**Background**

Freestyle pilots fly through video goggles and want a machine that is ready to fly from the box. They need a 5-inch FPV quadcopter for acrobatics and for filming, which survives rough landings and can be repaired in the field. We plan 10,000 a year.

**Goals**

- 15 N of thrust from each rotor.
- Take-off mass under 1 kg, with a 244 g battery and a 130 g action camera.
- Outline without propellers and antennas within 260 mm wide, 230 mm long and 60 mm high, for a carrying case.
- Flight camera adjustable from 10 to 45 degrees upward, with propellers kept out of its picture.
- Green lights on both sides, so that others can read its heading.
- One bent arm or one broken propeller can be changed alone, with hand tools.
- Hard landings on any corner must not bend the structure.

**Constraints**

- Battery: six-cell lithium, 22.2 V, about 1.5 Ah, XT60 plug, held by 15 × 2 mm straps.
- Video camera: 20 mm between its side faces, with two M2 holes a side, 16 mm apart; 155 degrees of view from corner to corner.
- Video transmitter: 33.5 × 33.5 × 13 mm, 10 W, four M2 holes on a 25.5 mm square, two SMA antennas. It needs moving air.
- Action camera: the common folding fingers, 3 mm thick with 7.5 mm end radius, on an M5 cross screw.
- Set-up through a USB-C plug with a grip of 12.35 × 6.5 mm, without opening the body.
- Dry weather, air up to 40 °C, grass and dust.
- The maker has machining, sheet-metal, plastics, rubber, printing and electronics lines, and suppliers for castings, forgings, extrusions, laminates, coatings and motor parts.

# The design

**What the flying asks for**

Four rotors at 15 N give 60 N. At the 1 kg limit that is 60 / 9.81 = 6.1 times the weight. The structure therefore has to carry 15 N upward at each motor, plus landings, which are harder to predict.

**Propellers out of the picture**

1. *Front arms swept sideways.* The front arms leave the body at 24.5° from crosswise, the rear ones at 43.5°. Seen from the lens, the nearest edge of a front propeller disc then lies about 70° off straight ahead. With the front arms also at 43.5°, it would lie at about 48°, well inside the picture.
2. *Arm length.* The motors sit 80.5 mm beyond the arms' outer screws. Front and rear axes on one side are 143.6 mm apart, so 130.2 mm propellers pass with 13.4 mm between them. The rear discs are 42.6 mm apart, and the 34 mm wide tail fits between them.

**15 N from a 130 mm disc**

3. *Winding.* At 1,750 rpm/V and 22.2 V the motor runs at 38,850 rpm unloaded. A 2,400 rpm/V winding gives only 4.0 mN m/A, and would draw 48 A for the torque that this one makes from 35 A.
4. *Torque.* The winding gives 5.5 mN m/A: 0.11 N m at a lasting 20 A, 0.19 N m at a 35 A peak. Ideal power for 15 N is 15^1.5 / √(2 × 1.225 × 0.0133) = 322 W. At an assumed 30,000 rpm the peak torque gives about 597 W, so the propeller has to be 54% efficient.
5. *Direct drive, outer rotor.* A gear would add mass and a part to strip. The stator is 22 mm across and 7 mm high, with 12 teeth; 14 magnets run 0.2 mm outside it. A 7075 bell holds a steel flux ring.
6. *Bearings and shaft.* Two 4 × 9 × 4 bearings sit in a turned 7075 base. Thrust pulls the lower inner ring up by a washer and screw; with about 15 N of O-ring preload it carries some 30 N. The 42CrMo4 shaft is pressed into the bell and carries the M5 propeller thread.

**A frame that is also the heat sink**

7. *Separate arms.* A one-piece frame would be stiffer for its mass, but one bent arm would scrap it. Four identical arms lie between a 2.5 mm bottom plate and a 3 mm clamp plate. They bear on a key, which two dowels locate.
8. *7075 aluminium.* Carbon laminate has little more than half the density. But the speed controller needs somewhere to put its heat, and aluminium conducts it through the clamp plate into arms that lie in the propellers' wash. We accept the mass.
9. *6 mm arms.* At the outer screw hole 8.8 mm of width remains: 15 × 80.5 / (8.8 × 6² / 6) = 23 MPa. Tripled by the hole's notch, that is still under half of 7075's fatigue strength, near 160 MPa. Yield, near 500 MPa, comes at about 330 N. A 4 mm arm would yield at under half of that.
10. *Phenolic top plate.* It carries battery and action camera, but neither thrust nor heat, so we chose 2 mm of light laminate; its stress in a hard landing has to be worked out.

**Nose, bay and tail**

11. *Camera tilt by slots.* The camera hangs between two TPU inserts in milled cheeks. Its screws run in curved slots that end at 10° and 45°, and tightening them holds the setting. A servo would add mass at the nose for something set once a day.
12. *Transmitter in an open bay.* It sits behind the camera on two finned gills, so that air reaches its underside.
13. *Plug fixed in the tail.* It faces up and back, above the feet of the two antennas. A loose plug on a lead could swing into a propeller.
14. *TPU guards under the motors.* They are the landing feet. Two of each motor's four screws bear on the arm itself, so soft plastic never carries the whole joint.

**Current and wiring**

- Two 12 AWG leads run from plug to speed controller, and three 20 AWG leads along each arm under a cover.
- The lower transistors rest on a 0.5 mm thermal pad. A second pad takes heat from the battery inlet to a tongue of the clamp plate.
- An eight-way harness joins speed controller and flight controller. Video has six ways, receiver four, lights two, so plugs of different kinds can't be swapped.
- There is no fuse, since a cut means a fall. Shunts stop the gate drive at 210 A.
- Coaxial leads run under the roof to the antennas.

**Making 10,000 a year**

- Bottom plate, arms, key, clamp plate and top plate: routed, as flat profiles with corner radii that suit the cutter.
- Standoffs, shafts and flux rings: turned. Bells and bases: turned and milled, with the fits that set the air gap cut in one chucking.
- Cheeks: milled.
- Propellers and lenses in polycarbonate, side panels and action-camera mount in PA6, gills and tail in glass-filled PA6, guards and inserts in TPU: injection moulded.
- Wire covers: sawn from polycarbonate profile. Pads: die-cut. Circuit boards: FR4, etched and placed.
- Bought: wound stators, magnets, bearings, video set, receiver, antennas, plugs and screws.

**Putting it together**

1. Build and balance the motors.
2. Lay key and arms on the bottom plate, clamp them, fit the standoffs.
3. Screw guards and motors to the arms from below.
4. Lay in both pads, fit the speed controller, solder the motor leads from above, tape on the covers, add the flight controller.
5. Fit the camera cage, gills and transmitter.
6. Fit receiver and tail; solder the battery leads while top and sides are open.
7. Set in the side panels, then slide the top plate 0.7 mm back under the tail's lip and screw it down. It traps the panels.
8. Add action-camera mount, antennas and, last, the propellers.

For service, the taped cover is peeled off, and the arm comes out once two frame screws and four motor screws are undone. A rear arm also needs the stack screw in its slot loosened and the tip of the receiver's antenna unclipped. The motor's leads stay soldered.

**Against the brief**

- Thrust of 15 N: to be tested on a stand. The arm carries it at 23 MPa.
- Take-off mass: to be tested by weighing. We allotted 492 g to the bare craft; the metal plates and arms bring it to an estimated 530 g, which makes 530 + 244 + 130 = 904 g.
- Outline: met, at about 231 × 203 × 54 mm against 260 × 230 × 60 mm.
- Tilt of 10 to 45°: met.
- Propellers out of the picture: to be tested. The corners of a 155° view reach 77.5° off its axis, and the discs begin at about 70°. They stand beside the axis, not in the corners; the picture's half-width has to be worked out at all tilts, and if it passes 70° the front arms must turn further back.
- Straps: met, with slots of 16 × 2.5 mm. Camera fingers: not yet met, since the gaps narrow from 3.2 mm at the screw to 3.02 mm at their floor. That is less play than a moulding varies, so they must be widened.
- USB-C: the 13 × 7 mm recess in the left panel takes the plug's grip. Its floor lies 1.6 mm outside the board's edge, so the socket has to stand out that far; how deep the plug then engages is to be tested.
- Side lights: fitted on both sides; brightness, and whether the pattern tells nose from tail, to be tested.
- Changing an arm or propeller alone: met.
- Hard landings: to be tested. The arm yields at about 330 N; the joint as a whole has no proven figure. Even if the 9.5 mm guard gave way fully at that force, one corner would stop a fall of only 330 × 9.5 / (0.904 × 9.81) = 350 mm. The buyer has to name a height; for more than this, guards must be taller or arms thicker.
- Battery plug, video camera and transmitter: met, with an XT60, M2 slots for holes 16 mm apart, and M2 holes on a 25.5 mm square.
- Cooling in air of 40 °C, and grass and dust in the open motors: to be tested.

Weak spots:

- The battery plug is rated at 60 A, while four motors can draw 140 A. A 1.5 Ah pack is empty after 39 s of that, so it suits bursts only. A plug that overheats can burn a hand or drop the craft, so the flight controller has to bring the total back to 60 A after a burst, and full thrust ends with it. That limit isn't in the model yet, and the buyer hasn't yet said whether bursts will do. How long a burst the plug stands is to be tested before release, and sets that time.
- The action camera sits 66 mm ahead of the rotors' middle. It alone accounts for 0.13 × 66 / 0.904 = 9.5 mm of forward offset in the centre of mass, and loads the front motors more.
- The front arms stay at 24.5°. Setting them to 43.5° would need a different key and bring the propellers well into the picture, so we don't offer it.

design.py (build123d, millimetres) builds the pieces and their assembly, and ends with product, the parts list, where each made piece names the folder of its shop programs. Its other words: bodies: what moves as one, the first standing still; joins: how the copies of a body hold; joints: a tree, each at 0 in the pose drawn; holds_by: the pair that keeps a setting, or hand, or load; stops: copies that meet at the end of a range; cables: drawn only; order: each copy with the way it comes from, and how far; show: about six seconds of the product at work; yearly: how many are made in a year; spec: the ratings, loads, sizes and flows of such a product; drives: what moves each axis; tools: tool points with their payload; balances: it walks, flies, swims or balances; tolerances: datums, sizes and fits that matter, by piece. Part 1 of 3:

FILE: design.py
"""Five-inch freestyle FPV quadcopter, deadcat layout. The nose points to -y; +x is the craft's left."""
import functools
import math

from build123d import *


# ---- Standard holes
M2_CLEAR, M3_CLEAR, M3_CORE = 2.2, 3.2, 2.5
DRAFT, SHUT_OFF = 1.0, 4.0  # on a moulding's walls, and where its mould's halves slide shut on each other

BOTTOM_Z, BOTTOM_T, ARM_T, CLAMP_T, TOP_Z, TOP_T, PAD_T = 7, 2.5, 6, 3, 36, 2, 2
DECK_Z = BOTTOM_Z + BOTTOM_T
ARM_TOP = DECK_Z + ARM_T
CLAMP_TOP = ARM_TOP + CLAMP_T
ROOF_Z = TOP_Z + TOP_T
ROUTER_R, ARM_R, PAD_CORNER = 1.1, 1.6, 0.8
PIVOT = (28, 27)
ARM_REACH, ARM_W, DEADCAT_ANGLE, X_ANGLE = 80.5, 12, 24.5, 43.5
ROOT_PITCH = 13  # each arm swings about its outer screw and has an inner hole for either layout
POST = (PIVOT[0] - ROOT_PITCH * math.cos(math.radians(DEADCAT_ANGLE)), PIVOT[1] - ROOT_PITCH * math.sin(math.radians(DEADCAT_ANGLE)))
TAIL_POST = (12.6, 55.2)
POST_D, POST_THREAD = 5, 7.5
ROOT_PLAY, ROOT_SLOT, ROOT_SLOT_END = 0.05, 4, -21.5  # the front roots butt on each other, and all four on a key between them; the X layout takes a key of its own
ARM_WINDOWS = [[(14, -2), (36, -2.75), (36, 2.75), (14, 2)], [(39, -3), (62, -3.5), (62, 3.5), (39, 3)]]
KEY_FRONT_FLANK, KEY_OUTER_FLANK, KEY_INNER_FLANK = (-32, -26), (-26.5, -32), (-28.6, -22)  # where the key bears on the roots, along each arm
KEY_WING, KEY_WAIST, KEY_END = (7.5, -6), [(6.3, 0.3), (2.2, 9)], (4, 20.5)
DOWELS, DOWEL_D, DOWEL_L, DOWEL_CLEAR = [(0, -3), (0, 17)], 3, 10, 3.05  # they locate key and clamp plate on the bottom plate
MOTOR_PAD = [(-14, -6), (-7.5, -10), (8, -10), (10.5, -6.5), (9.5, 0.5), (14.5, 5), (15.5, 7.5), (14, 9.5), (2, 10.5), (-7.5, 10), (-14, 6)]
MOTOR_PCD, MOTOR_RELIEF = 16, 7  # the 16 x 16 motor face: four M3, 16 apart across the centre
BOTTOM_EDGE = [(11.3, -92.5), (11.3, -73.5), (17.5, -73.5), (19, -71), (19, -65), (17.5, -62), (17.5, -32), (20.5, -30), (31, -34.5), (34.5, -33), (36, -29), (34, -23),
               (21.5, -16), (21.5, 7.5), (27, 13), (35.5, 19.5), (37, 24), (35.5, 29), (29, 34.5), (23, 33), (17.5, 36), (17.5, 62), (16.5, 66), (16.5, 83), (12, 88.5), (6, 88.5), (4, 85.5)]
BOTTOM_WINDOWS = [[(9.3, -87), (9.3, -69)], [(4, -63), (7, -59), (7, -52), (4, -48)], [(4, -44), (7, -41), (7, -37), (4, -34)], [(3, 32), (6, 36), (6, 44), (3, 48)]]
CLAMP_EDGE = [(9, -29.5), (20, -29.5), (29.5, -33.2), (33, -32), (34.5, -28), (32.5, -23), (18.5, -15.5), (15.8, -13), (15.8, 9.8), (19, 11), (32.5, 23.5), (33.5, 28), (29, 32.5), (25, 32), (19, 27), (9, 26)]
CLAMP_CHAMFER, STACK_NUT_SEAT = 1, (4.1, 6)
TONGUE_X, TONGUE_W, TONGUE_END = -9, 9.4, 41  # the clamp plate reaches back under the speed controller's battery inlet, and takes its heat
PRESS_NUT = dict(body=6.3, high=1.5, shank=4.2, deep=0.9, seat=6.5)
TOP_EDGE = [(9.2, -78), (9.8, -76.2), (16, -76.2), (17.8, -73), (17.8, -66), (15, -62), (15, -45), (18, -41), (18, -26), (23, -21), (23, -12), (19, -7), (19, 10), (23, 14),
            (23, 24), (17.5, 29.5), (17.5, 60.5), (13.9, 60.5), (12, 58.6)]
ROOF_SLIDE = 0.7  # the top plate is laid on so far forward, and slid back under the tail's lip
PAD_EDGE = [(3.5, -20), (3.5, -27), (9, -27), (11.5, -24), (11.5, -19), (15, -16), (15, 10), (18, 13), (18, 17), (14, 17.5), (12, 20), (12, 23.5), (14, 25.7), (18, 26), (18, 28), (14, 31.5),
            (14, 46), (17, 49), (17, 51), (10.5, 51), (8.5, 53.5), (8.5, 57)]
ROOF_SLOTS = [[(2.5, 26), (2.5, 7), (6, 2), (8.5, 2), (8.5, 10), (5.5, 13), (5.5, 26)], [(2.5, -11), (4.8, -13), (9.3, -8), (7, -6)]]
ROOF_CENTRE_SLOTS = [[(0.5, 36), (3.5, 32), (5.8, 34), (1.5, 39.5), (1.5, 48.5)], [(0.8, -4), (3, -1.5), (0.8, 1)]]
ROOF_WINDOW = [(3.3, -27), (3.3, -20)]

# ---- Motor 2207, from the arm's top face
BASE_D, BASE_T, SCALLOP_D, SCALLOP_AT = 22, 3.5, 7, 10.5
COLUMN_D, COLUMN_TOP, SHOULDER_D, COLUMN_BORE = 10.8, 13, 12, 7.6
BEARING_BORE, BEARING_D, BEARING_W, LOWER_BEARING_Z = 4, 9, 4, 2.5  # 684, class P5: width +0/-0.04
BALL_TRACK, BALL_D = 6.5, 1.6
BEARING_SEAT, SEAT_LIMITS = BEARING_D - 0.01, [-0.009, 0.006]  # 9 N7
JOURNAL_D, JOURNAL_R = BEARING_BORE - 0.01, 0.3  # g5: the inner rings slide on it
STATOR_D, STATOR_H, STATOR_Z, TEETH, YOKE_D, TOOTH_W, SHOE_T, SHOE_W = 22, 7, 6, 12, 13, 1.9, 0.8, 4.4
COIL_OVER = 1.3
MAGNETS, AIR_GAP, MAGNET_T, MAGNET_H, MAGNET_ARC = 14, 0.2, 1, 8, 18
MAGNET_Z = STATOR_Z - (MAGNET_H - STATOR_H) / 2
POCKET_ARC, POCKET_SPAN = MAGNET_ARC + 0.4, (9.5, 13.24)  # each magnet's end is seated between two teeth of the bell
GLUE = 0.04
RING_BORE = STATOR_D + 2 * (AIR_GAP + MAGNET_T) + GLUE
RING_D, RING_Z, RING_H = 26.8, 5.2, 7.5  # a wall of 1.2 carries the magnets' flux at 1.7 T
BELL_Z, BELL_FOOT_R, BELL_R, BELL_WAIST_Z, BELL_RIM_R, BELL_RIM_Z, BELL_TOP, BELL_CEILING = 5, 13.9, 14.3, 10, 13.5, 16.5, 18.5, 15.3
BELL_SEAT_R, BELL_SEAT_H, BELL_CROWN_R = 5.6, 0.6, 8.1  # the seat is raised, so that the gate's stub under the rim of the propeller's hub stands free
BELL_ROOM_R, SPOKE_PAIRS, WINDOW_R, WINDOW_FLOOR = 11.5, 5, 1.05, 15.1
BELL_WINDOWS = [[(6.8, 0), (14.8, -7.9), (14.8, 7.9)], [(6.3, -2.45), (15.2, -1.15), (15.2, 1.15), (6.3, 2.45)]]  # inside a fork of spokes, and between two forks
SHAFT_D, SHAFT_PRESS, SHAFT_TOP, THREAD_Z, PROP_PITCH = 5, 0.03, 33, 23.5, 0.8  # M5 propeller shaft
O_RING_CORD, O_RING_SQUEEZE, THRUST_SHIM_D, THRUST_SHIM_T = 1.5, 0.35, 7, 0.2  # the O-ring preloads the bearings; its squeeze stays between 0.15 and 0.47 at all tolerances
COLLAR_Z = COLUMN_TOP + THRUST_SHIM_T + O_RING_CORD - O_RING_SQUEEZE
COLLAR_D, SHAFT_TAP, SHAFT_TAP_DEPTH = 7.5, 2.5, 5.5
LEAD_IN, STUD_CHAMFER = 0.3, 0.6
SHIM_D, SHIM_T = 5.5, 0.5

# ---- Propeller 5.1 x 3.5 inch. Blade rows: radius, leading edge (across, high), trailing edge (across, high), thickness. The root flares into the hub
HUB_D, HUB_H, HUB_BORE, BLADES = 13.4, 7, 5.1, 3
BLADE_ROWS = [(4, 4.8, 4.2, -4.8, 2.4, 5.2), (8, 5, 5.4, -4.6, 1.6, 3), (13, 6.3, 6.3, -5.5, 1.1, 2.1), (22, 8, 6.5, -7, 0.8, 1.7), (34, 7.4, 6, -6.2, 1.5, 1.5), (48, 5.8, 5.2, -5, 2.2, 1.35),
              (59, 4.4, 4.5, -4, 2.7, 1.25), (63, 2.8, 4.1, -3.8, 2.8, 1.2), (65, -0.6, 3.4, -3.6, 2.9, 1.15)]
TRAILING_EDGE, CAMBER, THICKEST_AT, NOSE_ANGLES = 0.3, 0.04, 0.25, (0, 22, 45, 68, 90)
WEDGE_L, WEDGE_T = 1.3, 1.1  # the blade keeps polycarbonate's least wall until just before the trailing edge
HUB_CORES, HUB_CORE_AT, HUB_CORE_D, HUB_CORE_H = 6, 4.6, 1.7, 5
NUT_FLANGE_D, NUT_FLANGE_T, NUT_AF, NUT_HEX, NUT_H = 11.5, 1, 8, 5, 7

# ---- Guard and wire cover
GUARD_WALL, GUARD_PLAY, GUARD_BELT_Z, GUARD_RECESS = 1.5, 0.1, 8, 6.2
GUARD_SEAT_Z = DECK_Z - 1  # two screws pass through the guard and seat on the arm; the other two hold the guard by this floor, and stay clear of the winding even if they crush it
CLIP_X, CLIP_W, CLIP_TOP, CLIP_MOUTH = (68.7, 73), 3.8, 13.2, 1  # on a rear arm it holds the tip of the receiver's antenna
GUARD_MOUTH = [(-8.5, ARM_TOP + 0.5), (-14, DECK_Z), (-11, GUARD_BELT_Z - 2), (-20, GUARD_BELT_Z - 2), (-20, ARM_TOP + 0.5)]
GUARD_KNEE_Z, GUARD_KNEE = 4.5, [(-9, -4), (-5.5, -8), (6, -8), (8, -5), (7.5, 0.5), (9.5, 4), (10, 6), (9, 7.5), (2, 8.3), (-5.5, 8), (-9, 4)]
GUARD_SOLE = [(-5, -2), (-3, -4.5), (3.5, -4.5), (5, -3), (5, 0.5), (6, 2.5), (6.3, 3.6), (5.6, 4.6), (1, 5), (-3, 4.5), (-5, 2)]
COVER_FROM, COVER_L, COVER_FOOT, COVER_ROOF, COVER_H, COVER_WALL = 10, 53, 11.8, 7.6, 4.8, 1

# ---- Camera cage; outlines are (y, z) on the left side
CHEEK_IN, CHEEK_OUT, CHEEK_LIP, CHEEK_LIP_Z, CHEEK_SCREW_X = 11.5, 17.5, 10.2, 33, 14.4
CHEEK_EDGE = [(-65, TOP_Z), (-77.8, TOP_Z), (-77.8, 38.7), (-84, 38.7), (-86.5, 37.5), (-99, 14), (-102.5, 9.3), (-101.3, 4.8), (-98.5, 2), (-93, 2), (-91, 5.5), (-78, 6.2), (-74.5, DECK_Z),
              (-65, DECK_Z), (-65, 15.3), (-71.5, 15.3), (-65, 31)]
CHEEK_WINDOW = [(-68.3, 31.5), (-84, 31.5), (-85.7, 29.5), (-93.5, 14.5), (-91.5, 9.6), (-80.2, 9.6), (-75.8, 13.8)]
CHEEK_R, CHEEK_CORNER, CHEEK_BEVEL, BROW_BEVEL, BEVEL_TIP, BROW = 1.6, 1, 0.8, 2, 0.5, [(-91.3, 29.5), (-98.5, 16)]
CHEEK_TOP_Y, CHEEK_FOOT_Y = -71.5, -68.5
CHEEK_TAPS = [(CHEEK_TOP_Y, TOP_Z, -1, 6), (CHEEK_FOOT_Y, DECK_Z, 1, 6.8)]  # y, z, way, depth
CHIN = (-97, 7.4)
CAMERA_AT, CAMERA_TILT, TILT_RANGE, CAMERA_HOLES = (-79.2, 19.8), 28, (10, 45), 16
CAMERA_W, CAMERA_H, CAMERA_BACK, CAMERA_FRONT = 20, 23.3, 10, 15.5  # O4 Pro camera, M2 side holes
INSERT_SEAT, INSERT_RIB_X, INSERT_RIB_W, EYE_X, EYE_D = 12.4, 13.8, 1.2, 7.7, 7.8
INSERT_EDGE = [(-66.5, 32.6), (-84.8, 32.6), (-97.5, 11), (-96, 9.8), (-76, 9.8)]
INSERT_RIB_HUB, INSERT_RIB_ENDS = (-80.5, 18.8), [(-73.8, 21.6), (-88.6, 21.8), (-77.3, 14.3)]

# ---- Video module bay and gills
VIDEO, VIDEO_H, VIDEO_Y, VIDEO_Z, VIDEO_HOLES, VIDEO_SINK = 33.5, 13, -46.3, 23.7, 25.5, 3  # O4 Pro module, four M2
GILL_IN, GILL_OUT, GILL_ROOT, GILL_POST_D = 13.2, 18, 15, 4.4
GILL_SIDE = [(-64.7, DECK_Z), (-31, DECK_Z), (-31, VIDEO_Z), (-67.4, VIDEO_Z), (-70, 17), (-69.2, 15.7), (-64.7, 15.7)]
GILL_FLAT = (13.5, 20)
GILL_FIRST, GILL_PITCH, GILL_RAMP, GILLS = -59.5, 6.4, 4.6, 5
GILL_VENT_W, GILL_VENT_H, GILL_LIGHT_Z = 2.8, 8, 17

# ---- Side panel; its plan is (x, y) on the left side
PANEL_WALL, PANEL_FRONT, PANEL_BACK, PANEL_ROOT = 1.4, -29.2, 62.2, 12.5
PANEL_PLAN = [(17.3, -32), (17.3, -26), (22.5, -20.8), (22.5, -12), (17.5, -8), (17.5, 6), (22.5, 10), (22.5, 23.8), (17.3, 29), (17.3, 65)]
SILL = [(21.3, 0), (21.3, 22), (16.5, 27.5)]
WIRE_NOTCH_Z = 22.7
PANEL_SIDE = [(PANEL_FRONT, TOP_Z), (PANEL_FRONT, CLAMP_TOP), (-26.5, CLAMP_TOP), (-26, WIRE_NOTCH_Z), (-12.5, WIRE_NOTCH_Z), (-12.2, CLAMP_TOP), (-10.5, ARM_TOP + 0.3), (-10.3, DECK_Z),
              (9.5, DECK_Z), (10, CLAMP_TOP), (12.5, CLAMP_TOP), (13, WIRE_NOTCH_Z), (26, WIRE_NOTCH_Z), (26.5, CLAMP_TOP), (33, CLAMP_TOP + 0.2), (34, DECK_Z),
              (PANEL_BACK, DECK_Z), (PANEL_BACK, TOP_Z)]
PANEL_FLAP, FLAP_TOP = [(20.5, 8), (22, 8), (29, 16.5), (27.8, 17.6), (20.5, 10.3)], 15.2
GROOVES_Z, GROOVE_W, GROOVE_DEEP = (24, 26.6, 29.2), 1, 0.5
SILL_STEP = [(-9.5, DECK_Z - 1), (7.5, DECK_Z - 1), (7.5, 15.2), (-9.5, 15.2)]
STRAP_W, STRAP_H, STRAP_LEAD_IN, STRAP_SLOTS = 16, 2.5, 0.45, [(0.5, TOP_Z), (39, 34.6)]  # for battery straps to 15 x 2: middle and upper edge
PANEL_FACET = [(37, 31), (52, 31), (57, 26), (57, 15), (53, 12), (48, 17), (48, 25), (44.5, 29)]
USB_Y, USB_WINDOW, USB_RECESS, USB_FLOOR = 0, (10.4, 5.6), (13, 7), 16.9  # USB-C: the recess takes the plug's 12.35 x 6.5 grip
CHEVRON_Y, CHEVRON_PITCH, CHEVRON_W, CHEVRON_Z = 1.5, 3.8, 1.7, (18, 24)
DASHES = [[(31, 26.2), (37, 26.2), (36, 28), (31, 28)], [(38.5, 24.4), (43.5, 21), (45, 22.2), (40, 25.8)]]
TAB_L, TAB_T, TAB_H, LEDGE_T = 6, 1.8, 1.5, 1.4  # tabs trap each panel between the plates
TOP_TABS, FOOT_TABS = [(PANEL_ROOT, -12), (PANEL_ROOT, 40)], [(16.5, -2), (PANEL_ROOT, 44)]
LENS_T, LENS_PLAY, LENS_STAND = 1, 0.15, 1.1
STRIP_L, STRIP_W, STRIP_T, STRIP_PAD, STRIP_RAIL, STRIP_LED, LED_PITCH = 15, 5, 0.8, 5.1, 1.2, 1.3, 4.3
CHEVRON_STRIP, DASH_STRIP, GILL_STRIP = (0.7, 14.9), (38, 24.5), (-45.1, GILL_LIGHT_Z - STRIP_LED)

# ---- Action-camera mount: three prongs, gaps for 3 mm fingers, M5 cross screw
MOUNT_T, MOUNT_SCREW = 2.5, (13, -36.7)
MOUNT_EDGE = [(4, -72.5), (10, -75.5), (16, -75.5), (17.6, -73), (17.6, -67), (14, -62), (14, -44), (17.3, -40.5), (17.3, -34), (15, -32), (9, -32), (6, -34.5)]
VISOR_FOOT, VISOR_TOP, VISOR_H = [(4, -72.5), (10, -75.3), (11, -68), (13, -64)], [(3.6, -71), (7, -71.5), (8, -68), (9.5, -66)], 3
BRIDGE_FOOT, BRIDGE_TOP, BRIDGE_H = [(12, -44), (9.5, -39), (6, -35)], [(9, -42.5), (7.5, -39.5), (5, -37)], 1.5
PRONG_AT, PRONG_R, PRONG_FOOT, PRONG_MID, PRONG_GAP, PRONG_OUT = (-55, 47), 7, 17, 3.05, 3.05, 9.8  # with their draft the gaps are 3.2 at the screw
PRONG_HOLE, PRONG_HEX, PRONG_HEX_DEEP, PRONG_SEAT, PRONG_SEAT_DEEP, PRONG_BEVEL = 5.2, 8.1, 2.4, 8.5, 0.6, 0.5
FINGER_ROOM = 7.8  # the gaps' floors are hollowed for the camera's R7.5 fingers

# ---- Tail; outlines are (y, z). It leaves its mould up and back, along the battery plug
TAIL_PULL, TAIL_W, TAIL_WALL, TAIL_FRONT, TAIL_BACK = 48, 34, 1.6, 62.5, 85
TAIL_HUMP = [(TAIL_FRONT, 39.9), (69.8, 47.6), (72, 48), (72 + 12 * math.sin(math.radians(TAIL_PULL)), 48 - 12 * math.cos(math.radians(TAIL_PULL))), (71.5, 29.2), (TAIL_FRONT, 29.2)]
TAIL_BLOCK, TAIL_BLOCK_W, TAIL_GROOVES = [(58, 40.4), (68.8, 50.5), (70, 50.2), (72, 48), (TAIL_FRONT, 38.3), (58, 38.3)], 21, (-4, 0, 4)
TAIL_EAR, EAR_T, EAR_HOLE = [(78, 20), (92.8, 19.5), (96, 15.4), (93, DECK_Z), (78, DECK_Z)], 3, (91, 15)
TAIL_SCREWS, TAIL_CLEAR, TAIL_RIB, TAIL_LEDGE = [(12.2, 72), (9, 85.7)], 2.4, (3.9, 6.4), (88, 16.8)
TAIL_PILOT, TAIL_PILOT_DEPTH, TAIL_R = 1.75, 6, TAIL_WALL / 2
SHOULDER_BEVEL, SIDE_HOLE, SIDE_SINK = 1.3, (80.5, 16), 4
PLUG_BODY, PLUG_FLANGE, PLUG_HOLES, PLUG_PINS = (16, 8.2, 10), (27, 8.6, 2), 21, 7.2  # XT60E: its square end is plus and lies on the left, with the red lead; its chamfered end is minus
SMA_AT, SMA_SPLAY, SMA_RISE, SMA_HOLE, SMA_THREAD, SMA_PITCH = (6.7, 80.3, 28.8), 27.5, 36, 6.5, 6.35, 0.706  # SMA, 1/4-36
ANTENNA_L, SLEEVE_L, CAP_R, CAP_POINT, CAP_TOP, CAP_TURN = 86.5, 31, 11.7, 13.5, 8.4, 28
DIPOLE_AT, DIPOLE_L, DIPOLE_D, DIPOLE_TIP = (79.5, 11.5), 143, 1.6, 3
RECEIVER, RECEIVER_Y = (18, 11, 3.5), 66

# ---- Stack, 20 x 20 with M2 screws
STACK, BOARD_T, BOARD_HOLE, NUT_M2_H, LOCK_NUT_H = 20, 1.6, 3, 1.6, 2.2
GROMMET_D, GROMMET_THIN, GROMMET_THICK = 5, 1.5, 2.4
ESC_Z = CLAMP_TOP + GROMMET_THIN
HEAT_PAD_EDGE, HEAT_PAD_T, HEAT_PAD_HOLE = [(18.5, -18.6), (18.5, -6.2), (15.8, -5), (15.8, 5), (18.5, 6.2), (18.5, 18.6)], 0.5, 5.4  # it insulates the speed controller, and leads its heat into the frame
INLET_PAD, INLET_PAD_T = (TONGUE_W - 2 * CLAMP_CHAMFER, 16), 1.8  # squeezed to 1.5 between the tongue and the bare copper under the shunts
INLET_PAD_AT = (TONGUE_X, TONGUE_END - CLAMP_CHAMFER - INLET_PAD[1] / 2)
FC_Z = ESC_Z + BOARD_T + 2 * GROMMET_THICK
USB_Z = FC_Z + BOARD_T + 1.6
ESC_EDGE = [(12.5, -26), (12.5, -18.9), (18.5, -18.9), (18.5, -5.9), (16.6, -4.7), (16.6, 4.7), (18.5, 5.9), (18.5, 18.9), (12.5, 18.9), (12.5, 50), (10, 54)]
ESC_PHASE_X, ESC_PHASE_Y, ESC_BATTERY = 17.3, (8.4, 12.4, 16.4), (4.8, 50.4)
FC_EDGE, BOARD_R = [(12, -20.5), (15.3, -17.5), (15.3, 17.5), (12, 20.5)], 1.2
ESC_SOCKET, FC_SOCKETS = (-5, -20.6), {"esc": (-5, -17.4), "video": (6.2, -17.4), "receiver": (0, 17.4)}
PANEL_SOCKETS, GILL_SOCKETS = [(7.2, 17.4), (-7.2, 17.4)], [(8.9, -17.4), (2.9, -17.4)]  # two-way, for the lights; those of the gills are under the flight controller
SOCKET_MOUTH, SOCKET_AXIS, PLUG_OUT = 2.6, 1.5, 2  # JST SH, side entry: from its middle to its mouth, the wires' height, and what the plug stands out


# ---- Sketch helpers
def both_sides(half):
    """A closed outline from its left half."""
    return [*half, *[(-x, y) for x, y in reversed(half)]]


def pairs(*places):
    return [(side * x, y) for x, y in places for side in (1, -1)]


def corners(x, y):
    return pairs((x, -y), (x, y))


def polar(r, degrees, about=(0, 0)):
    return (about[0] + r * math.cos(math.radians(degrees)), about[1] + r * math.sin(math.radians(degrees)))


def anticlockwise(points):
    return list(points) if sum(a[0] * b[1] - b[0] * a[1] for a, b in zip(points, [*points[1:], points[0]])) > 0 else list(points)[::-1]


def grown(points, by):
    """The polygon with each side moved outward."""
    points, out = anticlockwise(points), []
    for a, b, c in zip([points[-1], *points], points, [*points[1:], points[0]]):
        m, n = (Vector(q[1] - p[1], p[0] - q[0]).normalized() for p, q in ((a, b), (b, c)))
        shift = (m + n) * (by / (1 + m.dot(n)))
        out.append((b[0] + shift.X, b[1] + shift.Y))
    return out


def outline(points, plane=Plane.XY, outer=0.0, inner=0.0):
    """A polygon as a sketch, with radii on its outer and inner corners; on a short side the radius is what fits."""
    points, turns = [Vector(p) for p in anticlockwise(points)], []
    bends = [(b, a - b, c - b, math.radians((a - b).get_angle(c - b)) / 2) for a, b, c in zip([points[-1], *points], points, [*points[1:], points[0]])]
    needs = [(outer if on.cross(back).Z > 0 else inner) / math.tan(half) for _, back, on, half in bends]
    for k, (b, back, on, half) in enumerate(bends):
        tangent = min(needs[k], *(max(0.495 * edge.length, 0.99 * edge.length - needs[n % len(needs)]) for edge, n in ((back, k - 1), (on, k + 1))))
        back, on = back.normalized(), on.normalized()
        crown = b + (back + on).normalized() * (tangent * (1 - math.sin(half)) / math.cos(half)) if tangent > 1e-3 else None
        turns.append((b + back * tangent, crown, b + on * tangent) if crown else (b, None, b))
    edges = []
    for (start, crown, end), following in zip(turns, [*turns[1:], turns[0]]):
        edges += [Edge.make_three_point_arc(start, crown, end)] if crown else []
        edges.append(Edge.make_line(end, following[0]))
    return plane * Face(Wire(edges))


def drafted(points, plane, depth, draft=DRAFT):
    """A polygon extruded with draft and sharp corners: it narrows as it leaves its plane."""
    foot = [plane.from_local_coords(p) for p in anticlockwise(points)]
    top = [plane.from_local_coords((*p, depth)) for p in grown(points, -abs(depth) * math.tan(math.radians(draft)))]
    walls = [[foot[k - 1], foot[k], top[k], top[k - 1]] for k in range(len(foot))]
    return Solid(Shell([Face(Wire.make_polygon(f)) for f in (foot, top, *walls)])).fix()


def box_points(u, v, width, height):
    return [(u - width / 2, v - height / 2), (u + width / 2, v - height / 2), (u + width / 2, v + height / 2), (u - width / 2, v + height / 2)]


def side(x):
    return Plane.YZ.offset(x)


def level(z):
    return Plane.XY.offset(z)


def section(points):
    """A half section (radius, z), to be revolved about z."""
    return outline(points, Plane.XZ)


def mirrored(piece, about=Plane.YZ):
    with BuildPart() as twin:
        add(piece.mirror(about))
    return twin.part


ON_FLOOR = (Align.CENTER, Align.CENTER, Align.MIN)
HANGING = (Align.CENTER, Align.CENTER, Align.MAX)
MOTOR_HOLES = [polar(MOTOR_PCD / 2, 45 + 90 * k) for k in range(4)]
VIDEO_SCREWS = [(x, VIDEO_Y + y) for x, y in corners(VIDEO_HOLES / 2, VIDEO_HOLES / 2)]
STACK_SCREWS = corners(STACK / 2, STACK / 2)
HARD_HOLES, GUARD_HOLES = MOTOR_HOLES[::2], MOTOR_HOLES[1::2]


# ---- Frame plates: outline, cut-outs and holes
def root_end(v):
    """A point of the root's end, which as deadcat lies along the craft's centre line."""
    angle = math.radians(DEADCAT_ANGLE)
    return ((ROOT_PLAY - PIVOT[0] + v * math.sin(angle)) / math.cos(angle), v)


def on_arm(u, v, way):
    """A point of the left rear arm (way 1) or the left front arm (-1), in the frame."""
    angle = X_ANGLE if way > 0 else DEADCAT_ANGLE
    x, y = polar(v, angle + 90, polar(u, angle, PIVOT))
    return (x, way * y)


FLANK = ARM_W / 2 + ROOT_PLAY
ARM_ROOT = [(-5, ARM_W / 2), (-11, 8.5), (-16, 8.5), (-21, ARM_W / 2), root_end(ARM_W / 2), root_end(ROOT_SLOT / 2), (ROOT_SLOT_END, ROOT_SLOT / 2), (ROOT_SLOT_END, -ROOT_SLOT / 2), root_end(-ROOT_SLOT / 2),
            root_end(-4.5), (-31.4, -ARM_W / 2)]  # slotted round a stack screw
KEY_EDGE = [*[on_arm(u, -FLANK, -1) for u in KEY_FRONT_FLANK], KEY_WING, *[on_arm(u, -FLANK, 1) for u in KEY_OUTER_FLANK], *KEY_WAIST, *[on_arm(u, FLANK, 1) for u in KEY_INNER_FLANK], KEY_END]
ARM_OUTLINE = [*ARM_ROOT, *[(ARM_REACH + u, v) for u, v in MOTOR_PAD]]
ARM_HOLES = {M3_CLEAR: [(0, 0), (-ROOT_PITCH, 0), polar(ROOT_PITCH, 180 + DEADCAT_ANGLE - X_ANGLE), *[(ARM_REACH + u, v) for u, v in MOTOR_HOLES]], MOTOR_RELIEF: [(ARM_REACH, 0)]}
ROOF_CUTS = [*ROOF_SLOTS, *[[(-x, y) for x, y in s] for s in ROOF_SLOTS], *map(both_sides, ROOF_CENTRE_SLOTS)]


def tab_slots(tabs, slide=0.0):
    return [box_points(x, y + slide / 2, TAB_T + 0.5, TAB_L + 2 + slide) for x, y in pairs(*[(x + TAB_T / 2, y) for x, y in tabs])]


BOTTOM_CUTS = [*map(both_sides, BOTTOM_WINDOWS), *tab_slots(FOOT_TABS)]
BOTTOM_HOLES = {M3_CLEAR: [*corners(*PIVOT), *corners(*POST), *pairs(TAIL_POST, (CHEEK_SCREW_X, CHEEK_FOOT_Y))], M2_CLEAR: [*STACK_SCREWS, *VIDEO_SCREWS], TAIL_CLEAR: pairs(*TAIL_SCREWS), DOWEL_CLEAR: DOWELS}
TOP_CUTS = [*ROOF_CUTS, both_sides(ROOF_WINDOW), *tab_slots(TOP_TABS, ROOF_SLIDE)]
TOP_HOLES = {M3_CLEAR: [*corners(*POST), *pairs(TAIL_POST, (CHEEK_SCREW_X, CHEEK_TOP_Y))], PRESS_NUT["shank"]: pairs(MOUNT_SCREW)}
TONGUE = [(TONGUE_X + way * TONGUE_W / 2, y) for way in (1, -1) for y in (CLAMP_EDGE[-1][1], TONGUE_END)[::way]]
CLAMP_OUTLINE = [*CLAMP_EDGE, *TONGUE, *both_sides(CLAMP_EDGE)[len(CLAMP_EDGE) + 1:]]
STACK_NUT_SEATS = [box_points(*place, *STACK_NUT_SEAT) for place in STACK_SCREWS]
CLAMP_HOLES = {M3_CLEAR: corners(*POST), M2_CLEAR: STACK_SCREWS, PRESS_NUT["shank"]: corners(*PIVOT), DOWEL_CLEAR: DOWELS}


def routed_plate(edge, thickness, cuts, holes, bevel=0.0, corner=ROUTER_R):
    with BuildPart() as plate:
        extrude(outline(edge, outer=ROUTER_R + bevel, inner=corner), thickness)
        if bevel:
            chamfer(plate.edges().group_by(Axis.Z)[-1], bevel)
        for cut in cuts:
            extrude(outline(cut, outer=corner), thickness, mode=Mode.SUBTRACT)
        for d, places in holes.items():
            with Locations(*places):
                Hole(d / 2)
    return plate.part


def make_arm():
    return routed_plate(ARM_OUTLINE, ARM_T, ARM_WINDOWS, ARM_HOLES, corner=ARM_R)


def make_arm_key():
    return routed_plate(both_sides(KEY_EDGE), ARM_T, [], {DOWEL_D: DOWELS}, corner=ARM_R)


def make_bottom_plate():
    return routed_plate(both_sides(BOTTOM_EDGE), BOTTOM_T, BOTTOM_CUTS, BOTTOM_HOLES)


def make_top_plate():
    return routed_plate(both_sides(TOP_EDGE), TOP_T, TOP_CUTS, TOP_HOLES)


def make_clamp_plate():
    with BuildPart() as plate:
        add(routed_plate(CLAMP_OUTLINE, CLAMP_T, [], CLAMP_HOLES, CLAMP_CHAMFER))
        with Locations(*[(x, y, CLAMP_T) for x, y in corners(*PIVOT)]):
            Cylinder(PRESS_NUT["seat"] / 2, PRESS_NUT["high"], align=HANGING, mode=Mode.SUBTRACT)
        for seat in STACK_NUT_SEATS:
            extrude(outline(seat, level(CLAMP_T), ROUTER_R), -NUT_M2_H, mode=Mode.SUBTRACT)
    return plate.part


def make_thermal_pad():
    with BuildPart() as pad:
        extrude(outline(both_sides(HEAT_PAD_EDGE), outer=PAD_CORNER, inner=PAD_CORNER), HEAT_PAD_T)
        with Locations(*STACK_SCREWS):
            Hole(HEAT_PAD_HOLE / 2)
    return pad.part


def make_inlet_pad():
    with BuildPart() as pad:
        extrude(outline(box_points(0, 0, *INLET_PAD), outer=PAD_CORNER), INLET_PAD_T)
    return pad.part


def make_battery_pad():
    """The fine grip texture of the sheet is left off"""
    with BuildPart() as pad:
        extrude(outline(both_sides(PAD_EDGE), outer=PAD_CORNER, inner=PAD_CORNER), PAD_T)
        for cut in ROOF_CUTS:
            extrude(outline(cut, outer=ROUTER_R), PAD_T, mode=Mode.SUBTRACT)
    return pad.part


def standoff(length):
    with BuildPart() as post:
        Cylinder(POST_D / 2, length, align=ON_FLOOR)
        chamfer(post.edges().filter_by(GeomType.CIRCLE), LEAD_IN)
        Hole(M3_CORE / 2)
        with Locations((0, 0, 0), (0, 0, length - POST_THREAD)):
            Cylinder(1.5, POST_THREAD, align=ON_FLOOR, mode=Mode.SUBTRACT)
    return post.part


STANDOFF_L, TAIL_STANDOFF_L, SPACER_L = TOP_Z - CLAMP_TOP, TOP_Z - DECK_Z, 2 * CHEEK_IN


def make_standoff():
    return standoff(STANDOFF_L)


def make_tail_standoff():
    return standoff(TAIL_STANDOFF_L)


def make_chin_spacer():
    return standoff(SPACER_L)


# ---- Motor
def make_motor_base():
    seat, neck = BEARING_SEAT / 2, COLUMN_BORE / 2
    with BuildPart() as base:
        revolve(section([(seat + LEAD_IN, 0), (BASE_D / 2, 0), (BASE_D / 2, BASE_T), (SHOULDER_D / 2, BASE_T), (SHOULDER_D / 2, STATOR_Z), (COLUMN_D / 2, STATOR_Z),
                         (COLUMN_D / 2, COLUMN_TOP - LEAD_IN), (COLUMN_D / 2 - LEAD_IN, COLUMN_TOP), (seat + LEAD_IN, COLUMN_TOP), (seat, COLUMN_TOP - LEAD_IN), (seat, COLUMN_TOP - BEARING_W),
                         (neck, COLUMN_TOP - BEARING_W), (neck, LOWER_BEARING_Z + BEARING_W), (seat, LOWER_BEARING_Z + BEARING_W), (seat, LEAD_IN)]), Axis.Z)
        with PolarLocations(SCALLOP_AT, 4):
            Hole(SCALLOP_D / 2)
        with Locations(*MOTOR_HOLES):
            Cylinder(1.5, BASE_T, align=ON_FLOOR, mode=Mode.SUBTRACT)
    return base.part


MAGNET_POCKET = [(x, way * x * math.tan(math.radians(POCKET_ARC / 2))) for way in (1, -1) for x in POCKET_SPAN[::way]]
MAGNET_TURNS = [360 * k / MAGNETS for k in range(MAGNETS)]


def make_bell():
    skirt, bore, crown = (RING_D + GLUE) / 2, SHAFT_D / 2, BELL_TOP - BELL_SEAT_H
    with BuildPart() as bell:
        with BuildSketch(Plane.XZ):
            with BuildLine():
                ThreePointArc((BELL_FOOT_R, BELL_Z), (BELL_R, BELL_WAIST_Z), (BELL_RIM_R, BELL_RIM_Z))
                Polyline((BELL_RIM_R, BELL_RIM_Z), (BELL_CROWN_R, crown), (BELL_SEAT_R, crown), (BELL_SEAT_R, BELL_TOP), (bore, BELL_TOP), (bore, BELL_CEILING), (BELL_ROOM_R, BELL_CEILING),
                         (BELL_ROOM_R, RING_Z + RING_H), (skirt, RING_Z + RING_H), (skirt, BELL_Z), (BELL_FOOT_R, BELL_Z))
            make_face()
        revolve(axis=Axis.Z)
        for k in range(2 * SPOKE_PAIRS):
            extrude(outline(BELL_WINDOWS[k % 2], level(WINDOW_FLOOR).rotated((0, 0, k * 180 / SPOKE_PAIRS)), WINDOW_R), BELL_TOP - WINDOW_FLOOR, mode=Mode.SUBTRACT)
        extrude([outline(MAGNET_POCKET, level(MAGNET_Z + MAGNET_H).rotated((0, 0, turn + MAGNET_ARC / 2)), WINDOW_R) for turn in MAGNET_TURNS], -MAGNET_H, mode=Mode.SUBTRACT)
    return bell.part


def make_flux_ring():
    with BuildPart() as ring:
        Cylinder(RING_D / 2, RING_H, align=ON_FLOOR)
        Hole(RING_BORE / 2)
    return ring.part


def make_shaft():
    journal, seat, stud = JOURNAL_D / 2, (SHAFT_D + SHAFT_PRESS) / 2, SHAFT_D / 2
    with BuildPart() as shaft:
        revolve(section([(0, LOWER_BEARING_Z + SHAFT_TAP_DEPTH), (SHAFT_TAP / 2, LOWER_BEARING_Z + SHAFT_TAP_DEPTH), (SHAFT_TAP / 2, LOWER_BEARING_Z), (journal - LEAD_IN, LOWER_BEARING_Z),
                         (journal, LOWER_BEARING_Z + LEAD_IN), (journal, COLLAR_Z), (COLLAR_D / 2, COLLAR_Z), (COLLAR_D / 2, BELL_CEILING), (seat, BELL_CEILING), (seat, BELL_TOP - LEAD_IN),
                         (stud, BELL_TOP), (stud, SHAFT_TOP - STUD_CHAMFER), (stud - STUD_CHAMFER, SHAFT_TOP), (0, SHAFT_TOP)]), Axis.Z)
        fillet(shaft.edges().filter_by(GeomType.CIRCLE).filter_by_position(Axis.Z, COLLAR_Z, COLLAR_Z).sort_by(SortBy.RADIUS)[0], JOURNAL_R)
    return shaft.part


def make_magnet():
    with BuildPart() as magnet:
        revolve(section(box_points(STATOR_D / 2 + AIR_GAP + MAGNET_T / 2, MAGNET_H / 2, MAGNET_T, MAGNET_H)), Axis.Z, MAGNET_ARC)
    return magnet.part


@functools.cache
def make_stator_core():
    with BuildPart() as core:
        with BuildSketch():
            Circle(STATOR_D / 2)
            Circle(STATOR_D / 2 - SHOE_T, mode=Mode.SUBTRACT)
            with PolarLocations(STATOR_D / 2, TEETH, 180 / TEETH):
                Rectangle(3 * SHOE_T, math.pi * STATOR_D / TEETH - SHOE_W, mode=Mode.SUBTRACT)
            with PolarLocations((YOKE_D + STATOR_D - SHOE_T - 1) / 4, TEETH):
                Rectangle((STATOR_D - SHOE_T - YOKE_D + 1) / 2, TOOTH_W)
            Circle(YOKE_D / 2)
            Circle((COLUMN_D + GLUE) / 2, mode=Mode.SUBTRACT)
        extrude(amount=STATOR_H)
    return core.part


def make_winding():
    """Twelve coils, and the ring of phase links under them."""
    inner, outer = YOKE_D / 2 + 0.2, STATOR_D / 2 - SHOE_T - 0.4
    with BuildPart() as coil:
        for r in (inner, outer):
            with BuildSketch(Plane((r, 0, STATOR_H / 2), (0, 1, 0), (1, 0, 0))):
                RectangleRounded(2 * r * math.tan(math.pi / TEETH) - 0.4, STATOR_H + 2 * COIL_OVER, 1.2)
        loft()
        with Locations((outer, 0, STATOR_H / 2)):
            Box(outer, TOOTH_W, STATOR_H, mode=Mode.SUBTRACT)
    with BuildPart() as winding:
        with PolarLocations(0, TEETH):
            add(coil.part)
        revolve(section(box_points((inner + outer) / 2, 0.3 - COIL_OVER, 1.2, 0.8)), Axis.Z)
    return winding.part


def ring(bore, outside, high):
    with BuildPart() as piece:
        Cylinder(outside / 2, high, align=ON_FLOOR)
        Hole(bore / 2)
    return piece.part


def make_bearing_inner():
    with BuildPart() as inner:
        add(ring(BEARING_BORE, 5.6, BEARING_W))
        with Locations((0, 0, BEARING_W / 2)):
            Torus(BALL_TRACK / 2, BALL_D / 2 + 0.03, mode=Mode.SUBTRACT)
    return inner.part


def make_bearing_outer():
    """With its shields, and the balls as one ring."""
    with BuildPart() as outer:
        revolve(section([(2.85, 0.3), (3.7, 0.3), (3.7, 0), (BEARING_D / 2, 0), (BEARING_D / 2, BEARING_W), (3.7, BEARING_W), (3.7, BEARING_W - 0.3), (2.85, BEARING_W - 0.3)]), Axis.Z)
        with Locations((0, 0, BEARING_W / 2)):
            Torus(BALL_TRACK / 2, BALL_D / 2)
    return outer.part


def make_o_ring():
    with BuildPart() as o_ring:
        Torus((BEARING_BORE + O_RING_CORD) / 2, O_RING_CORD / 2)
    return o_ring.part


# ---- Propeller
def blade_line(row, share, lift=0.0):
    """A point so far above the blade's camber line, at a share of the chord from the leading edge."""
    r, lead, lead_z, trail, trail_z, _ = row
    camber = CAMBER * (lead - trail) * 4 * share * (1 - share)
    return Vector(r, lead + (trail - lead) * share, lead_z + (trail_z - lead_z) * share + camber + lift)


def blade_section(row):
    """An aerofoil: an elliptic nose, a parabolic back, and a wedge that closes it to the trailing edge."""
    _, lead, lead_z, trail, trail_z, thick = row
    chord = math.hypot(lead - trail, lead_z - trail_z)
    shoulder, wall = 1 - WEDGE_L / chord, WEDGE_T * chord / (lead - trail)
    nose = [(THICKEST_AT * (1 - math.cos(math.radians(a))), thick * math.sin(math.radians(a))) for a in NOSE_ANGLES]
    back = [(THICKEST_AT + (shoulder - THICKEST_AT) * k, thick - (thick - wall) * k ** 2) for k in (0.5, 1)]
    form = [*((share, t / 2) for share, t in (nose + back)[::-1]), *((share, -t / 2) for share, t in (nose + back)[1:])]
    points = [blade_line(row, share, lift) for share, lift in form]
    wedge = [points[-1], blade_line(row, 1, -TRAILING_EDGE / 2), blade_line(row, 1, TRAILING_EDGE / 2), points[0]]
    skin = Edge.make_spline(points, parameters=[math.copysign(math.sqrt(share), -lift) for share, lift in form])
    return Face(Wire([skin, *(Edge.make_line(a, b) for a, b in zip(wedge, wedge[1:]))]))


def hub_cores():
    """The bore, and the lightening holes round it."""
    with BuildPart() as cores:
        Cone(HUB_BORE / 2 + 0.07, HUB_BORE / 2, HUB_H, align=ON_FLOOR)
        with PolarLocations(HUB_CORE_AT, HUB_CORES, 180 / HUB_CORES):
            Cone(HUB_CORE_D / 2, HUB_CORE_D / 2 - 0.1, HUB_CORE_H, align=ON_FLOOR)
    return cores.part


@functools.cache
def make_propeller_ccw():
    with BuildPart() as blade:
        loft([blade_section(row) for row in BLADE_ROWS])
    with BuildPart() as propeller:
        Cone(HUB_D / 2, HUB_D / 2 - HUB_H * math.tan(math.radians(DRAFT)), HUB_H, align=ON_FLOOR)
        with PolarLocations(0, BLADES):
            add(blade.part)
        add(hub_cores(), mode=Mode.SUBTRACT)
    return propeller.part


def make_propeller_cw():
    return mirrored(make_propeller_ccw(), Plane.XZ)


# ---- Guard and wire cover
def guard_pocket():
    return drafted(grown([(-24, -ARM_W / 2), *MOTOR_PAD, (-24, ARM_W / 2)], GUARD_PLAY), level(DECK_Z), ARM_T + 1, -DRAFT)


def guard_hollow():
    return Pos(0, 0, 2.5) * Solid.make_cone(2.5, 3.6, DECK_Z - 2.5)  # cored under the shaft


def antenna_clip():
    """A fork across the antenna's line; its lips close over the tip."""
    (x, y), z = on_arm(ARM_REACH, 0, 1), DIPOLE_AT[1]
    across = Plane(Rot(0, 0, -X_ANGLE) * side(CLIP_X[0] - x).location * Pos(DIPOLE_AT[0] - y, 0))
    with BuildPart() as clip:
        with BuildSketch(across):
            add(outline([(-CLIP_W / 2, DECK_Z), (CLIP_W / 2, DECK_Z), (CLIP_W / 2 - 0.1, CLIP_TOP), (0.1 - CLIP_W / 2, CLIP_TOP)]))
            with Locations((0, z)):
                Circle(DIPOLE_D / 2, mode=Mode.SUBTRACT)
            add(outline(both_sides([(CLIP_MOUTH / 2, z), (CLIP_MOUTH / 2, z + DIPOLE_D / 2), (DIPOLE_D / 2, CLIP_TOP)])), mode=Mode.SUBTRACT)
        extrude(amount=CLIP_X[1] - CLIP_X[0])
        add(guard_pocket(), mode=Mode.SUBTRACT)
    with BuildPart() as bed:
        with Locations(across * Pos(0, z)):
            Cylinder(DIPOLE_D / 2, CLIP_X[1] - CLIP_X[0], align=ON_FLOOR)
        extrude(outline(box_points(0, z + 3, CLIP_MOUTH, 6), across), CLIP_X[1] - CLIP_X[0])
    return clip.part, bed.part


@functools.cache
def make_guard_a():
    rim = grown(MOTOR_PAD, GUARD_PLAY + GUARD_WALL)
    with BuildPart() as guard:
        loft([outline(GUARD_SOLE), outline(GUARD_KNEE, level(GUARD_KNEE_Z)), outline(grown(rim, -0.1), level(GUARD_BELT_Z)), outline(rim, level(DECK_Z))], ruled=True)
        add(drafted(rim, level(DECK_Z), ARM_T))
        add(guard_pocket(), mode=Mode.SUBTRACT)
        extrude(outline(GUARD_MOUTH, Plane.XZ), 20, both=True, mode=Mode.SUBTRACT)
        clip, bed = antenna_clip()
        add(bed, mode=Mode.SUBTRACT)
        add(clip)
        with Locations(*HARD_HOLES):
            Cone(GUARD_RECESS / 2 + 0.15, GUARD_RECESS / 2, DECK_Z, align=ON_FLOOR, mode=Mode.SUBTRACT)
        with Locations(*GUARD_HOLES):
            Cone(GUARD_RECESS / 2 + 0.15, GUARD_RECESS / 2, GUARD_SEAT_Z, align=ON_FLOOR, mode=Mode.SUBTRACT)
            Hole(M3_CLEAR / 2)
        add(guard_hollow(), mode=Mode.SUBTRACT)
    return guard.part


def make_guard_b():
    return mirrored(make_guard_a(), Plane.XZ)

COVER_SECTION = [(COVER_FOOT / 2, 0), (COVER_ROOF / 2, COVER_H), (-COVER_ROOF / 2, COVER_H), (-COVER_FOOT / 2, 0), (-COVER_FOOT / 2 + 2 * COVER_WALL, 0), (-COVER_FOOT / 2 + 2 * COVER_WALL, COVER_WALL * 1.6),
                 (-COVER_ROOF / 2 + 0.6 * COVER_WALL, COVER_H - COVER_WALL), (COVER_ROOF / 2 - 0.6 * COVER_WALL, COVER_H - COVER_WALL), (COVER_FOOT / 2 - 2 * COVER_WALL, COVER_WALL * 1.6), (COVER_FOOT / 2 - 2 * COVER_WALL, 0)]


def make_wire_cover():
    with BuildPart() as cover:
        extrude(outline(COVER_SECTION, Plane.YZ), COVER_L)
    return cover.part


# ---- Camera cage
@functools.cache
def make_cheek_left():
    with BuildPart() as cheek:
        extrude(outline(CHEEK_EDGE, side(CHEEK_LIP), CHEEK_CORNER, CHEEK_R), CHEEK_OUT - CHEEK_LIP)
        extrude(outline(CHEEK_WINDOW, side(CHEEK_LIP), CHEEK_R), CHEEK_OUT - CHEEK_LIP, mode=Mode.SUBTRACT)
        chamfer(cheek.edges().group_by(Axis.X)[-1], CHEEK_BEVEL)
        extrude(outline(box_points(-85, 0, 50, 2 * CHEEK_LIP_Z), side(CHEEK_LIP)), CHEEK_IN - CHEEK_LIP, mode=Mode.SUBTRACT)
        for x, r in ((CHEEK_OUT - BROW_BEVEL - BEVEL_TIP + 0.1, 0.1), (CHEEK_OUT + 1, BROW_BEVEL + BEVEL_TIP + 1)):
            with BuildSketch(side(x)):
                SlotCenterPoint(tuple((a + b) / 2 for a, b in zip(*BROW)), BROW[0], 2 * r)
        loft(mode=Mode.SUBTRACT)
        with Locations(side(0) * Pos(*CHIN)):
            Hole(M3_CLEAR / 2)
        for y, z, way, depth in CHEEK_TAPS:
            with Locations((CHEEK_SCREW_X, y, z + way * depth / 2)):
                Cylinder(1.5, depth, mode=Mode.SUBTRACT)
    return cheek.part


def make_cheek_right():
    return mirrored(make_cheek_left())


@functools.cache
def make_insert_left():
    face = CAMERA_W / 2
    with BuildPart() as insert:
        extrude(outline(INSERT_EDGE, side(face), 1), CHEEK_IN - face)
        with Locations(side(EYE_X) * Pos(*CHIN)):
            Cone(EYE_D / 2 - 0.1, EYE_D / 2, face - EYE_X, align=ON_FLOOR)
        with Locations(side(face) * Pos(*CHIN)):
            Cylinder(EYE_D / 2, CHEEK_IN - face, align=ON_FLOOR)
        extrude(outline(grown(CHEEK_WINDOW, -0.1), side(CHEEK_IN), CHEEK_R), INSERT_SEAT - CHEEK_IN)
        with BuildSketch(side(INSERT_SEAT)):
            for end in INSERT_RIB_ENDS:
                SlotCenterPoint(tuple((a + b) / 2 for a, b in zip(INSERT_RIB_HUB, end)), end, INSERT_RIB_W)
        extrude(amount=INSERT_RIB_X - INSERT_SEAT)
        with BuildSketch(side(face)):
            for start in (90, 270):
                SlotArc(Edge.make_circle(CAMERA_HOLES / 2, Plane(CAMERA_AT), start - TILT_RANGE[1], start - TILT_RANGE[0]), M2_CLEAR)
        extrude(amount=INSERT_SEAT - face, mode=Mode.SUBTRACT)
        with Locations(side(0) * Pos(*CHIN)):
            Hole(POST_D / 2 + 0.05)
    return insert.part


def make_insert_right():
    return mirrored(make_insert_left())


def make_camera():
    """It looks along z; the origin is midway between its four side screws."""
    def octagon(w, h, c):
        return both_sides([(w / 2 - c, -h / 2), (w / 2, c - h / 2), (w / 2, h / 2 - c), (w / 2 - c, h / 2)])
    with BuildPart() as camera:
        loft([outline(octagon(15, 14, 2), level(-CAMERA_BACK)), outline(octagon(CAMERA_W, 20, 3), level(-6)), outline(octagon(CAMERA_W, 20, 3), level(4))], ruled=True)
        with Locations(*[Plane.YZ * Pos(y, 0) for y in (-CAMERA_HOLES / 2, CAMERA_HOLES / 2)]):
            Cylinder(1.9, CAMERA_W)
        revolve(section([(0, 4), (8.5, 4), (8.5, 7), (CAMERA_H / 2, 9.5), (CAMERA_H / 2, CAMERA_FRONT - 0.8), (CAMERA_H / 2 - 0.8, CAMERA_FRONT), (9.6, CAMERA_FRONT), (9, CAMERA_FRONT - 1.2),
                         (9, CAMERA_FRONT - 3), (0, CAMERA_FRONT - 3)]), Axis.Z)
        Box(CAMERA_W, 40, 40, mode=Mode.INTERSECT)
        with Locations(*[side(x) * Pos(y, 0) for x, y in corners(CAMERA_W / 2, CAMERA_HOLES / 2)]):
            Cylinder(1, 7, mode=Mode.SUBTRACT)
    return camera.part


def make_camera_glass():
    z = CAMERA_FRONT
    with BuildPart() as glass:
        revolve(section([(0, z - 3), (9, z - 3), (9, z - 1.2), (8.4, z - 0.9), (5.4, z - 1.6), (5, z - 0.9), (4, z - 0.9), (3.2, z - 1.8), (2.2, z - 1.8), (1.4, z - 1.3), (0, z - 1.1)]), Axis.Z)
    return glass.part


def make_video_module():
    high = VIDEO_H - VIDEO_SINK
    with BuildPart() as module:
        extrude(outline(box_points(0, 0, VIDEO, VIDEO), outer=2.5), high)
        Box(19, VIDEO - 4, VIDEO_SINK, align=HANGING)
        with Locations((0, 0, -VIDEO_SINK)), GridLocations(3, 0, 6, 1):
            Box(1.4, VIDEO, 4, mode=Mode.SUBTRACT)
        for x in (VIDEO / 2, -VIDEO / 2):
            with BuildSketch(side(x)):
                with Locations(*[(y, 3.6) for y in (*[-10.5 + 1.9 * k for k in range(8)], 10.2, 12.1)]):
                    SlotOverall(4.4, 1.2, rotation=90)
                with Locations((-2, 7.4)):
                    SlotOverall(12, 1.2)
                with Locations((5, 3.2), (7.4, 3.2)):
                    Circle(0.7)
                with Locations(*[(y, 8.6) for y in (-12.5, -10.5, 10.2, 12.1)]):
                    Rectangle(1.2, 2.8)
            extrude(amount=1, both=True, mode=Mode.SUBTRACT)
        with Locations(*corners(VIDEO_HOLES / 2, VIDEO_HOLES / 2)):
            Cylinder(1, 4.5, align=ON_FLOOR, mode=Mode.SUBTRACT)
    return module.part


# ---- Gills under the video module
GILL_STEPS = [GILL_FIRST + k * GILL_PITCH for k in range(GILLS)]
GILL_VENTS = [y + GILL_VENT_W / 2 + 0.2 for y in GILL_STEPS[1:-1]]


def gill_pins():
    """The two screw holes, with draft."""
    return [Pos(x, y, DECK_Z) * Solid.make_cone(M2_CLEAR / 2, M2_CLEAR / 2 + 0.2, 20) for x, y in VIDEO_SCREWS[::2]]


@functools.cache
def make_gill_left():
    middle = (DECK_Z + VIDEO_Z) / 2
    with BuildPart() as gill:
        add(drafted(GILL_SIDE, side(GILL_IN), GILL_OUT - GILL_IN))
        extrude(outline([(GILL_IN, DECK_Z - 1), (GILL_ROOT, DECK_Z - 1), (GILL_OUT, GILL_FLAT[0]), (GILL_OUT, GILL_FLAT[1]), (GILL_ROOT - 0.6, VIDEO_Z + 0.6), (GILL_IN, VIDEO_Z + 0.6)], Plane.XZ), 80, mode=Mode.INTERSECT)
        for y in GILL_STEPS:
            extrude(outline([(GILL_OUT + 0.1, y), (GILL_ROOT, y + 0.2), (GILL_ROOT, y + 1), (GILL_OUT + 0.1, y + GILL_RAMP)]), 30, mode=Mode.SUBTRACT)
        for y in GILL_VENTS:
            add(drafted(box_points(y, GILL_LIGHT_Z, GILL_VENT_W - 0.4, GILL_VENT_H), side(GILL_IN), 6, -DRAFT), mode=Mode.SUBTRACT)
        for x, y in VIDEO_SCREWS[::2]:
            add(drafted(box_points(y, middle, GILL_POST_D, VIDEO_Z - DECK_Z), side(GILL_IN), x - GILL_POST_D / 2 - GILL_IN, 0))
        add(gill_pins(), mode=Mode.SUBTRACT)
    return gill.part


def make_gill_right():
    return mirrored(make_gill_left())


def strip_pads(y, z, x):
    """The two pads on the back of a lens that its light strip is bonded to."""
    return [outline(box_points(y + end * (STRIP_L - 1.2) / 2, z, 1.2, 3), side(x)) for end in (-1, 1)]


def make_gill_lens():
    """Built about the middle of its height, so that it serves both sides."""
    with BuildPart() as lens:
        extrude(outline(box_points(GILL_STRIP[0], 0, 18, 3), side(GILL_IN)), -LENS_T)
        for y in GILL_VENTS:
            extrude(outline(box_points(y, 0, GILL_VENT_W - 0.4 - 2 * LENS_PLAY, 1.4), side(GILL_IN)), 2.8)
        extrude(strip_pads(GILL_STRIP[0], 0, GILL_IN - LENS_T), -LENS_STAND)
    return lens.part


# ---- Side panels
def panel_bulk(inset):
    """All that lies inboard of the panel's outer face, or of a face so far inside it."""
    with BuildPart() as bulk:
        extrude(outline(grown([(0, -40), (PANEL_PLAN[0][0], -40), *PANEL_PLAN[1:-1], (PANEL_PLAN[-1][0], 70), (0, 70)], -inset), level(0)), 45)
        extrude(outline(grown([(0, -5), (SILL[0][0], -5), *SILL[1:], (0, SILL[-1][1])], -inset), Plane.XZ), 15, both=True)
    return bulk.part


def panel_silhouette():
    return drafted(PANEL_SIDE, side(PANEL_ROOT + TAB_T), 20, 0.6)


CHEVRONS = [box_points(CHEVRON_Y + k * CHEVRON_PITCH, sum(CHEVRON_Z) / 2, CHEVRON_W, CHEVRON_Z[1] - CHEVRON_Z[0]) for k in (-1, 0, 1)]


def strap_lead_in(way):
    """The bevel on the floor of the rear strap slot, outside (1) or inside (-1)."""
    (y, top), face = STRAP_SLOTS[-1], PANEL_PLAN[-1][0] - PANEL_WALL * (way < 0)
    floor = top - STRAP_H
    with BuildPart() as bevel:
        extrude(outline([(face - way * STRAP_LEAD_IN, floor), (face, floor - STRAP_LEAD_IN), (face, floor)], Plane.XZ.offset(-y)), STRAP_W / 2, both=True)
    return bevel.part


@functools.cache
def side_panel(usb):
    with BuildPart() as grooves:
        for z in GROOVES_Z:
            for y0, y1 in ((-26, -11.5), (12.5, 28)):
                add(drafted(box_points((y0 + y1) / 2, z, y1 - y0, GROOVE_W - 0.3), side(PANEL_ROOT), 12, -DRAFT))
        extrude(outline(PANEL_FACET, side(PANEL_ROOT)), 12)
        add(drafted(SILL_STEP, side(PANEL_ROOT), 12, -DRAFT))
        add(panel_bulk(GROOVE_DEEP), mode=Mode.SUBTRACT)
    with BuildPart() as panel:
        add(panel_bulk(0))
        add(panel_bulk(PANEL_WALL), mode=Mode.SUBTRACT)
        add(panel_silhouette(), mode=Mode.INTERSECT)
        add(grooves.part, mode=Mode.SUBTRACT)
        for window in (*[box_points(y, top - STRAP_H / 2, STRAP_W, STRAP_H) for y, top in STRAP_SLOTS], *DASHES):
            extrude(outline(window, side(PANEL_ROOT)), 12, mode=Mode.SUBTRACT)
        add([strap_lead_in(1), strap_lead_in(-1)], mode=Mode.SUBTRACT)
        for window in CHEVRONS:
            add(drafted(window, side(17), 6, -DRAFT), mode=Mode.SUBTRACT)
        if usb:
            for (wide, high), x in ((USB_WINDOW, PANEL_ROOT), (USB_RECESS, USB_FLOOR)):
                extrude(outline(box_points(USB_Y, USB_Z + (high - USB_RECESS[1]) / 2, wide, high), side(x), 1.5), 6, mode=Mode.SUBTRACT)
        add(panel_flap())
        for tabs, z, out in ((TOP_TABS, TOP_Z, 1), (FOOT_TABS, DECK_Z, -1)):
            for x, y in tabs:
                add(panel_ledge(x, y, z, out))
                extrude(outline(box_points(y, z + out * (TAB_H - LEDGE_T) / 2, TAB_L, TAB_H + LEDGE_T), side(x)), TAB_T)
    return panel.part


def flap_silhouette():
    return drafted([(0, DECK_Z), (30, DECK_Z), (30, FLAP_TOP), (0, FLAP_TOP)], side(PANEL_ROOT + TAB_T), 20, 0.6)


def panel_flap():
    """It lies along the rear arm's front edge."""
    with BuildPart() as flap:
        extrude(outline(PANEL_FLAP, level(DECK_Z)), FLAP_TOP - DECK_Z)
        add(flap_silhouette(), mode=Mode.INTERSECT)
    return flap.part


def panel_ledge(x, y, z, out):
    """It carries a tab inboard of the wall."""
    with BuildPart() as ledge:
        add(drafted(box_points(y, z, TAB_L, 4 * LEDGE_T), side(x + TAB_T), 12, -SHUT_OFF))
        add(drafted(box_points(y, z, 2 * TAB_L, 2 * LEDGE_T), side(x + TAB_T), 12, -DRAFT), mode=Mode.INTERSECT)
        add(panel_silhouette(), mode=Mode.INTERSECT)
        add(panel_bulk(PANEL_WALL / 2), mode=Mode.INTERSECT)
    return ledge.part


def make_side_panel_left():
    return side_panel(usb=True)
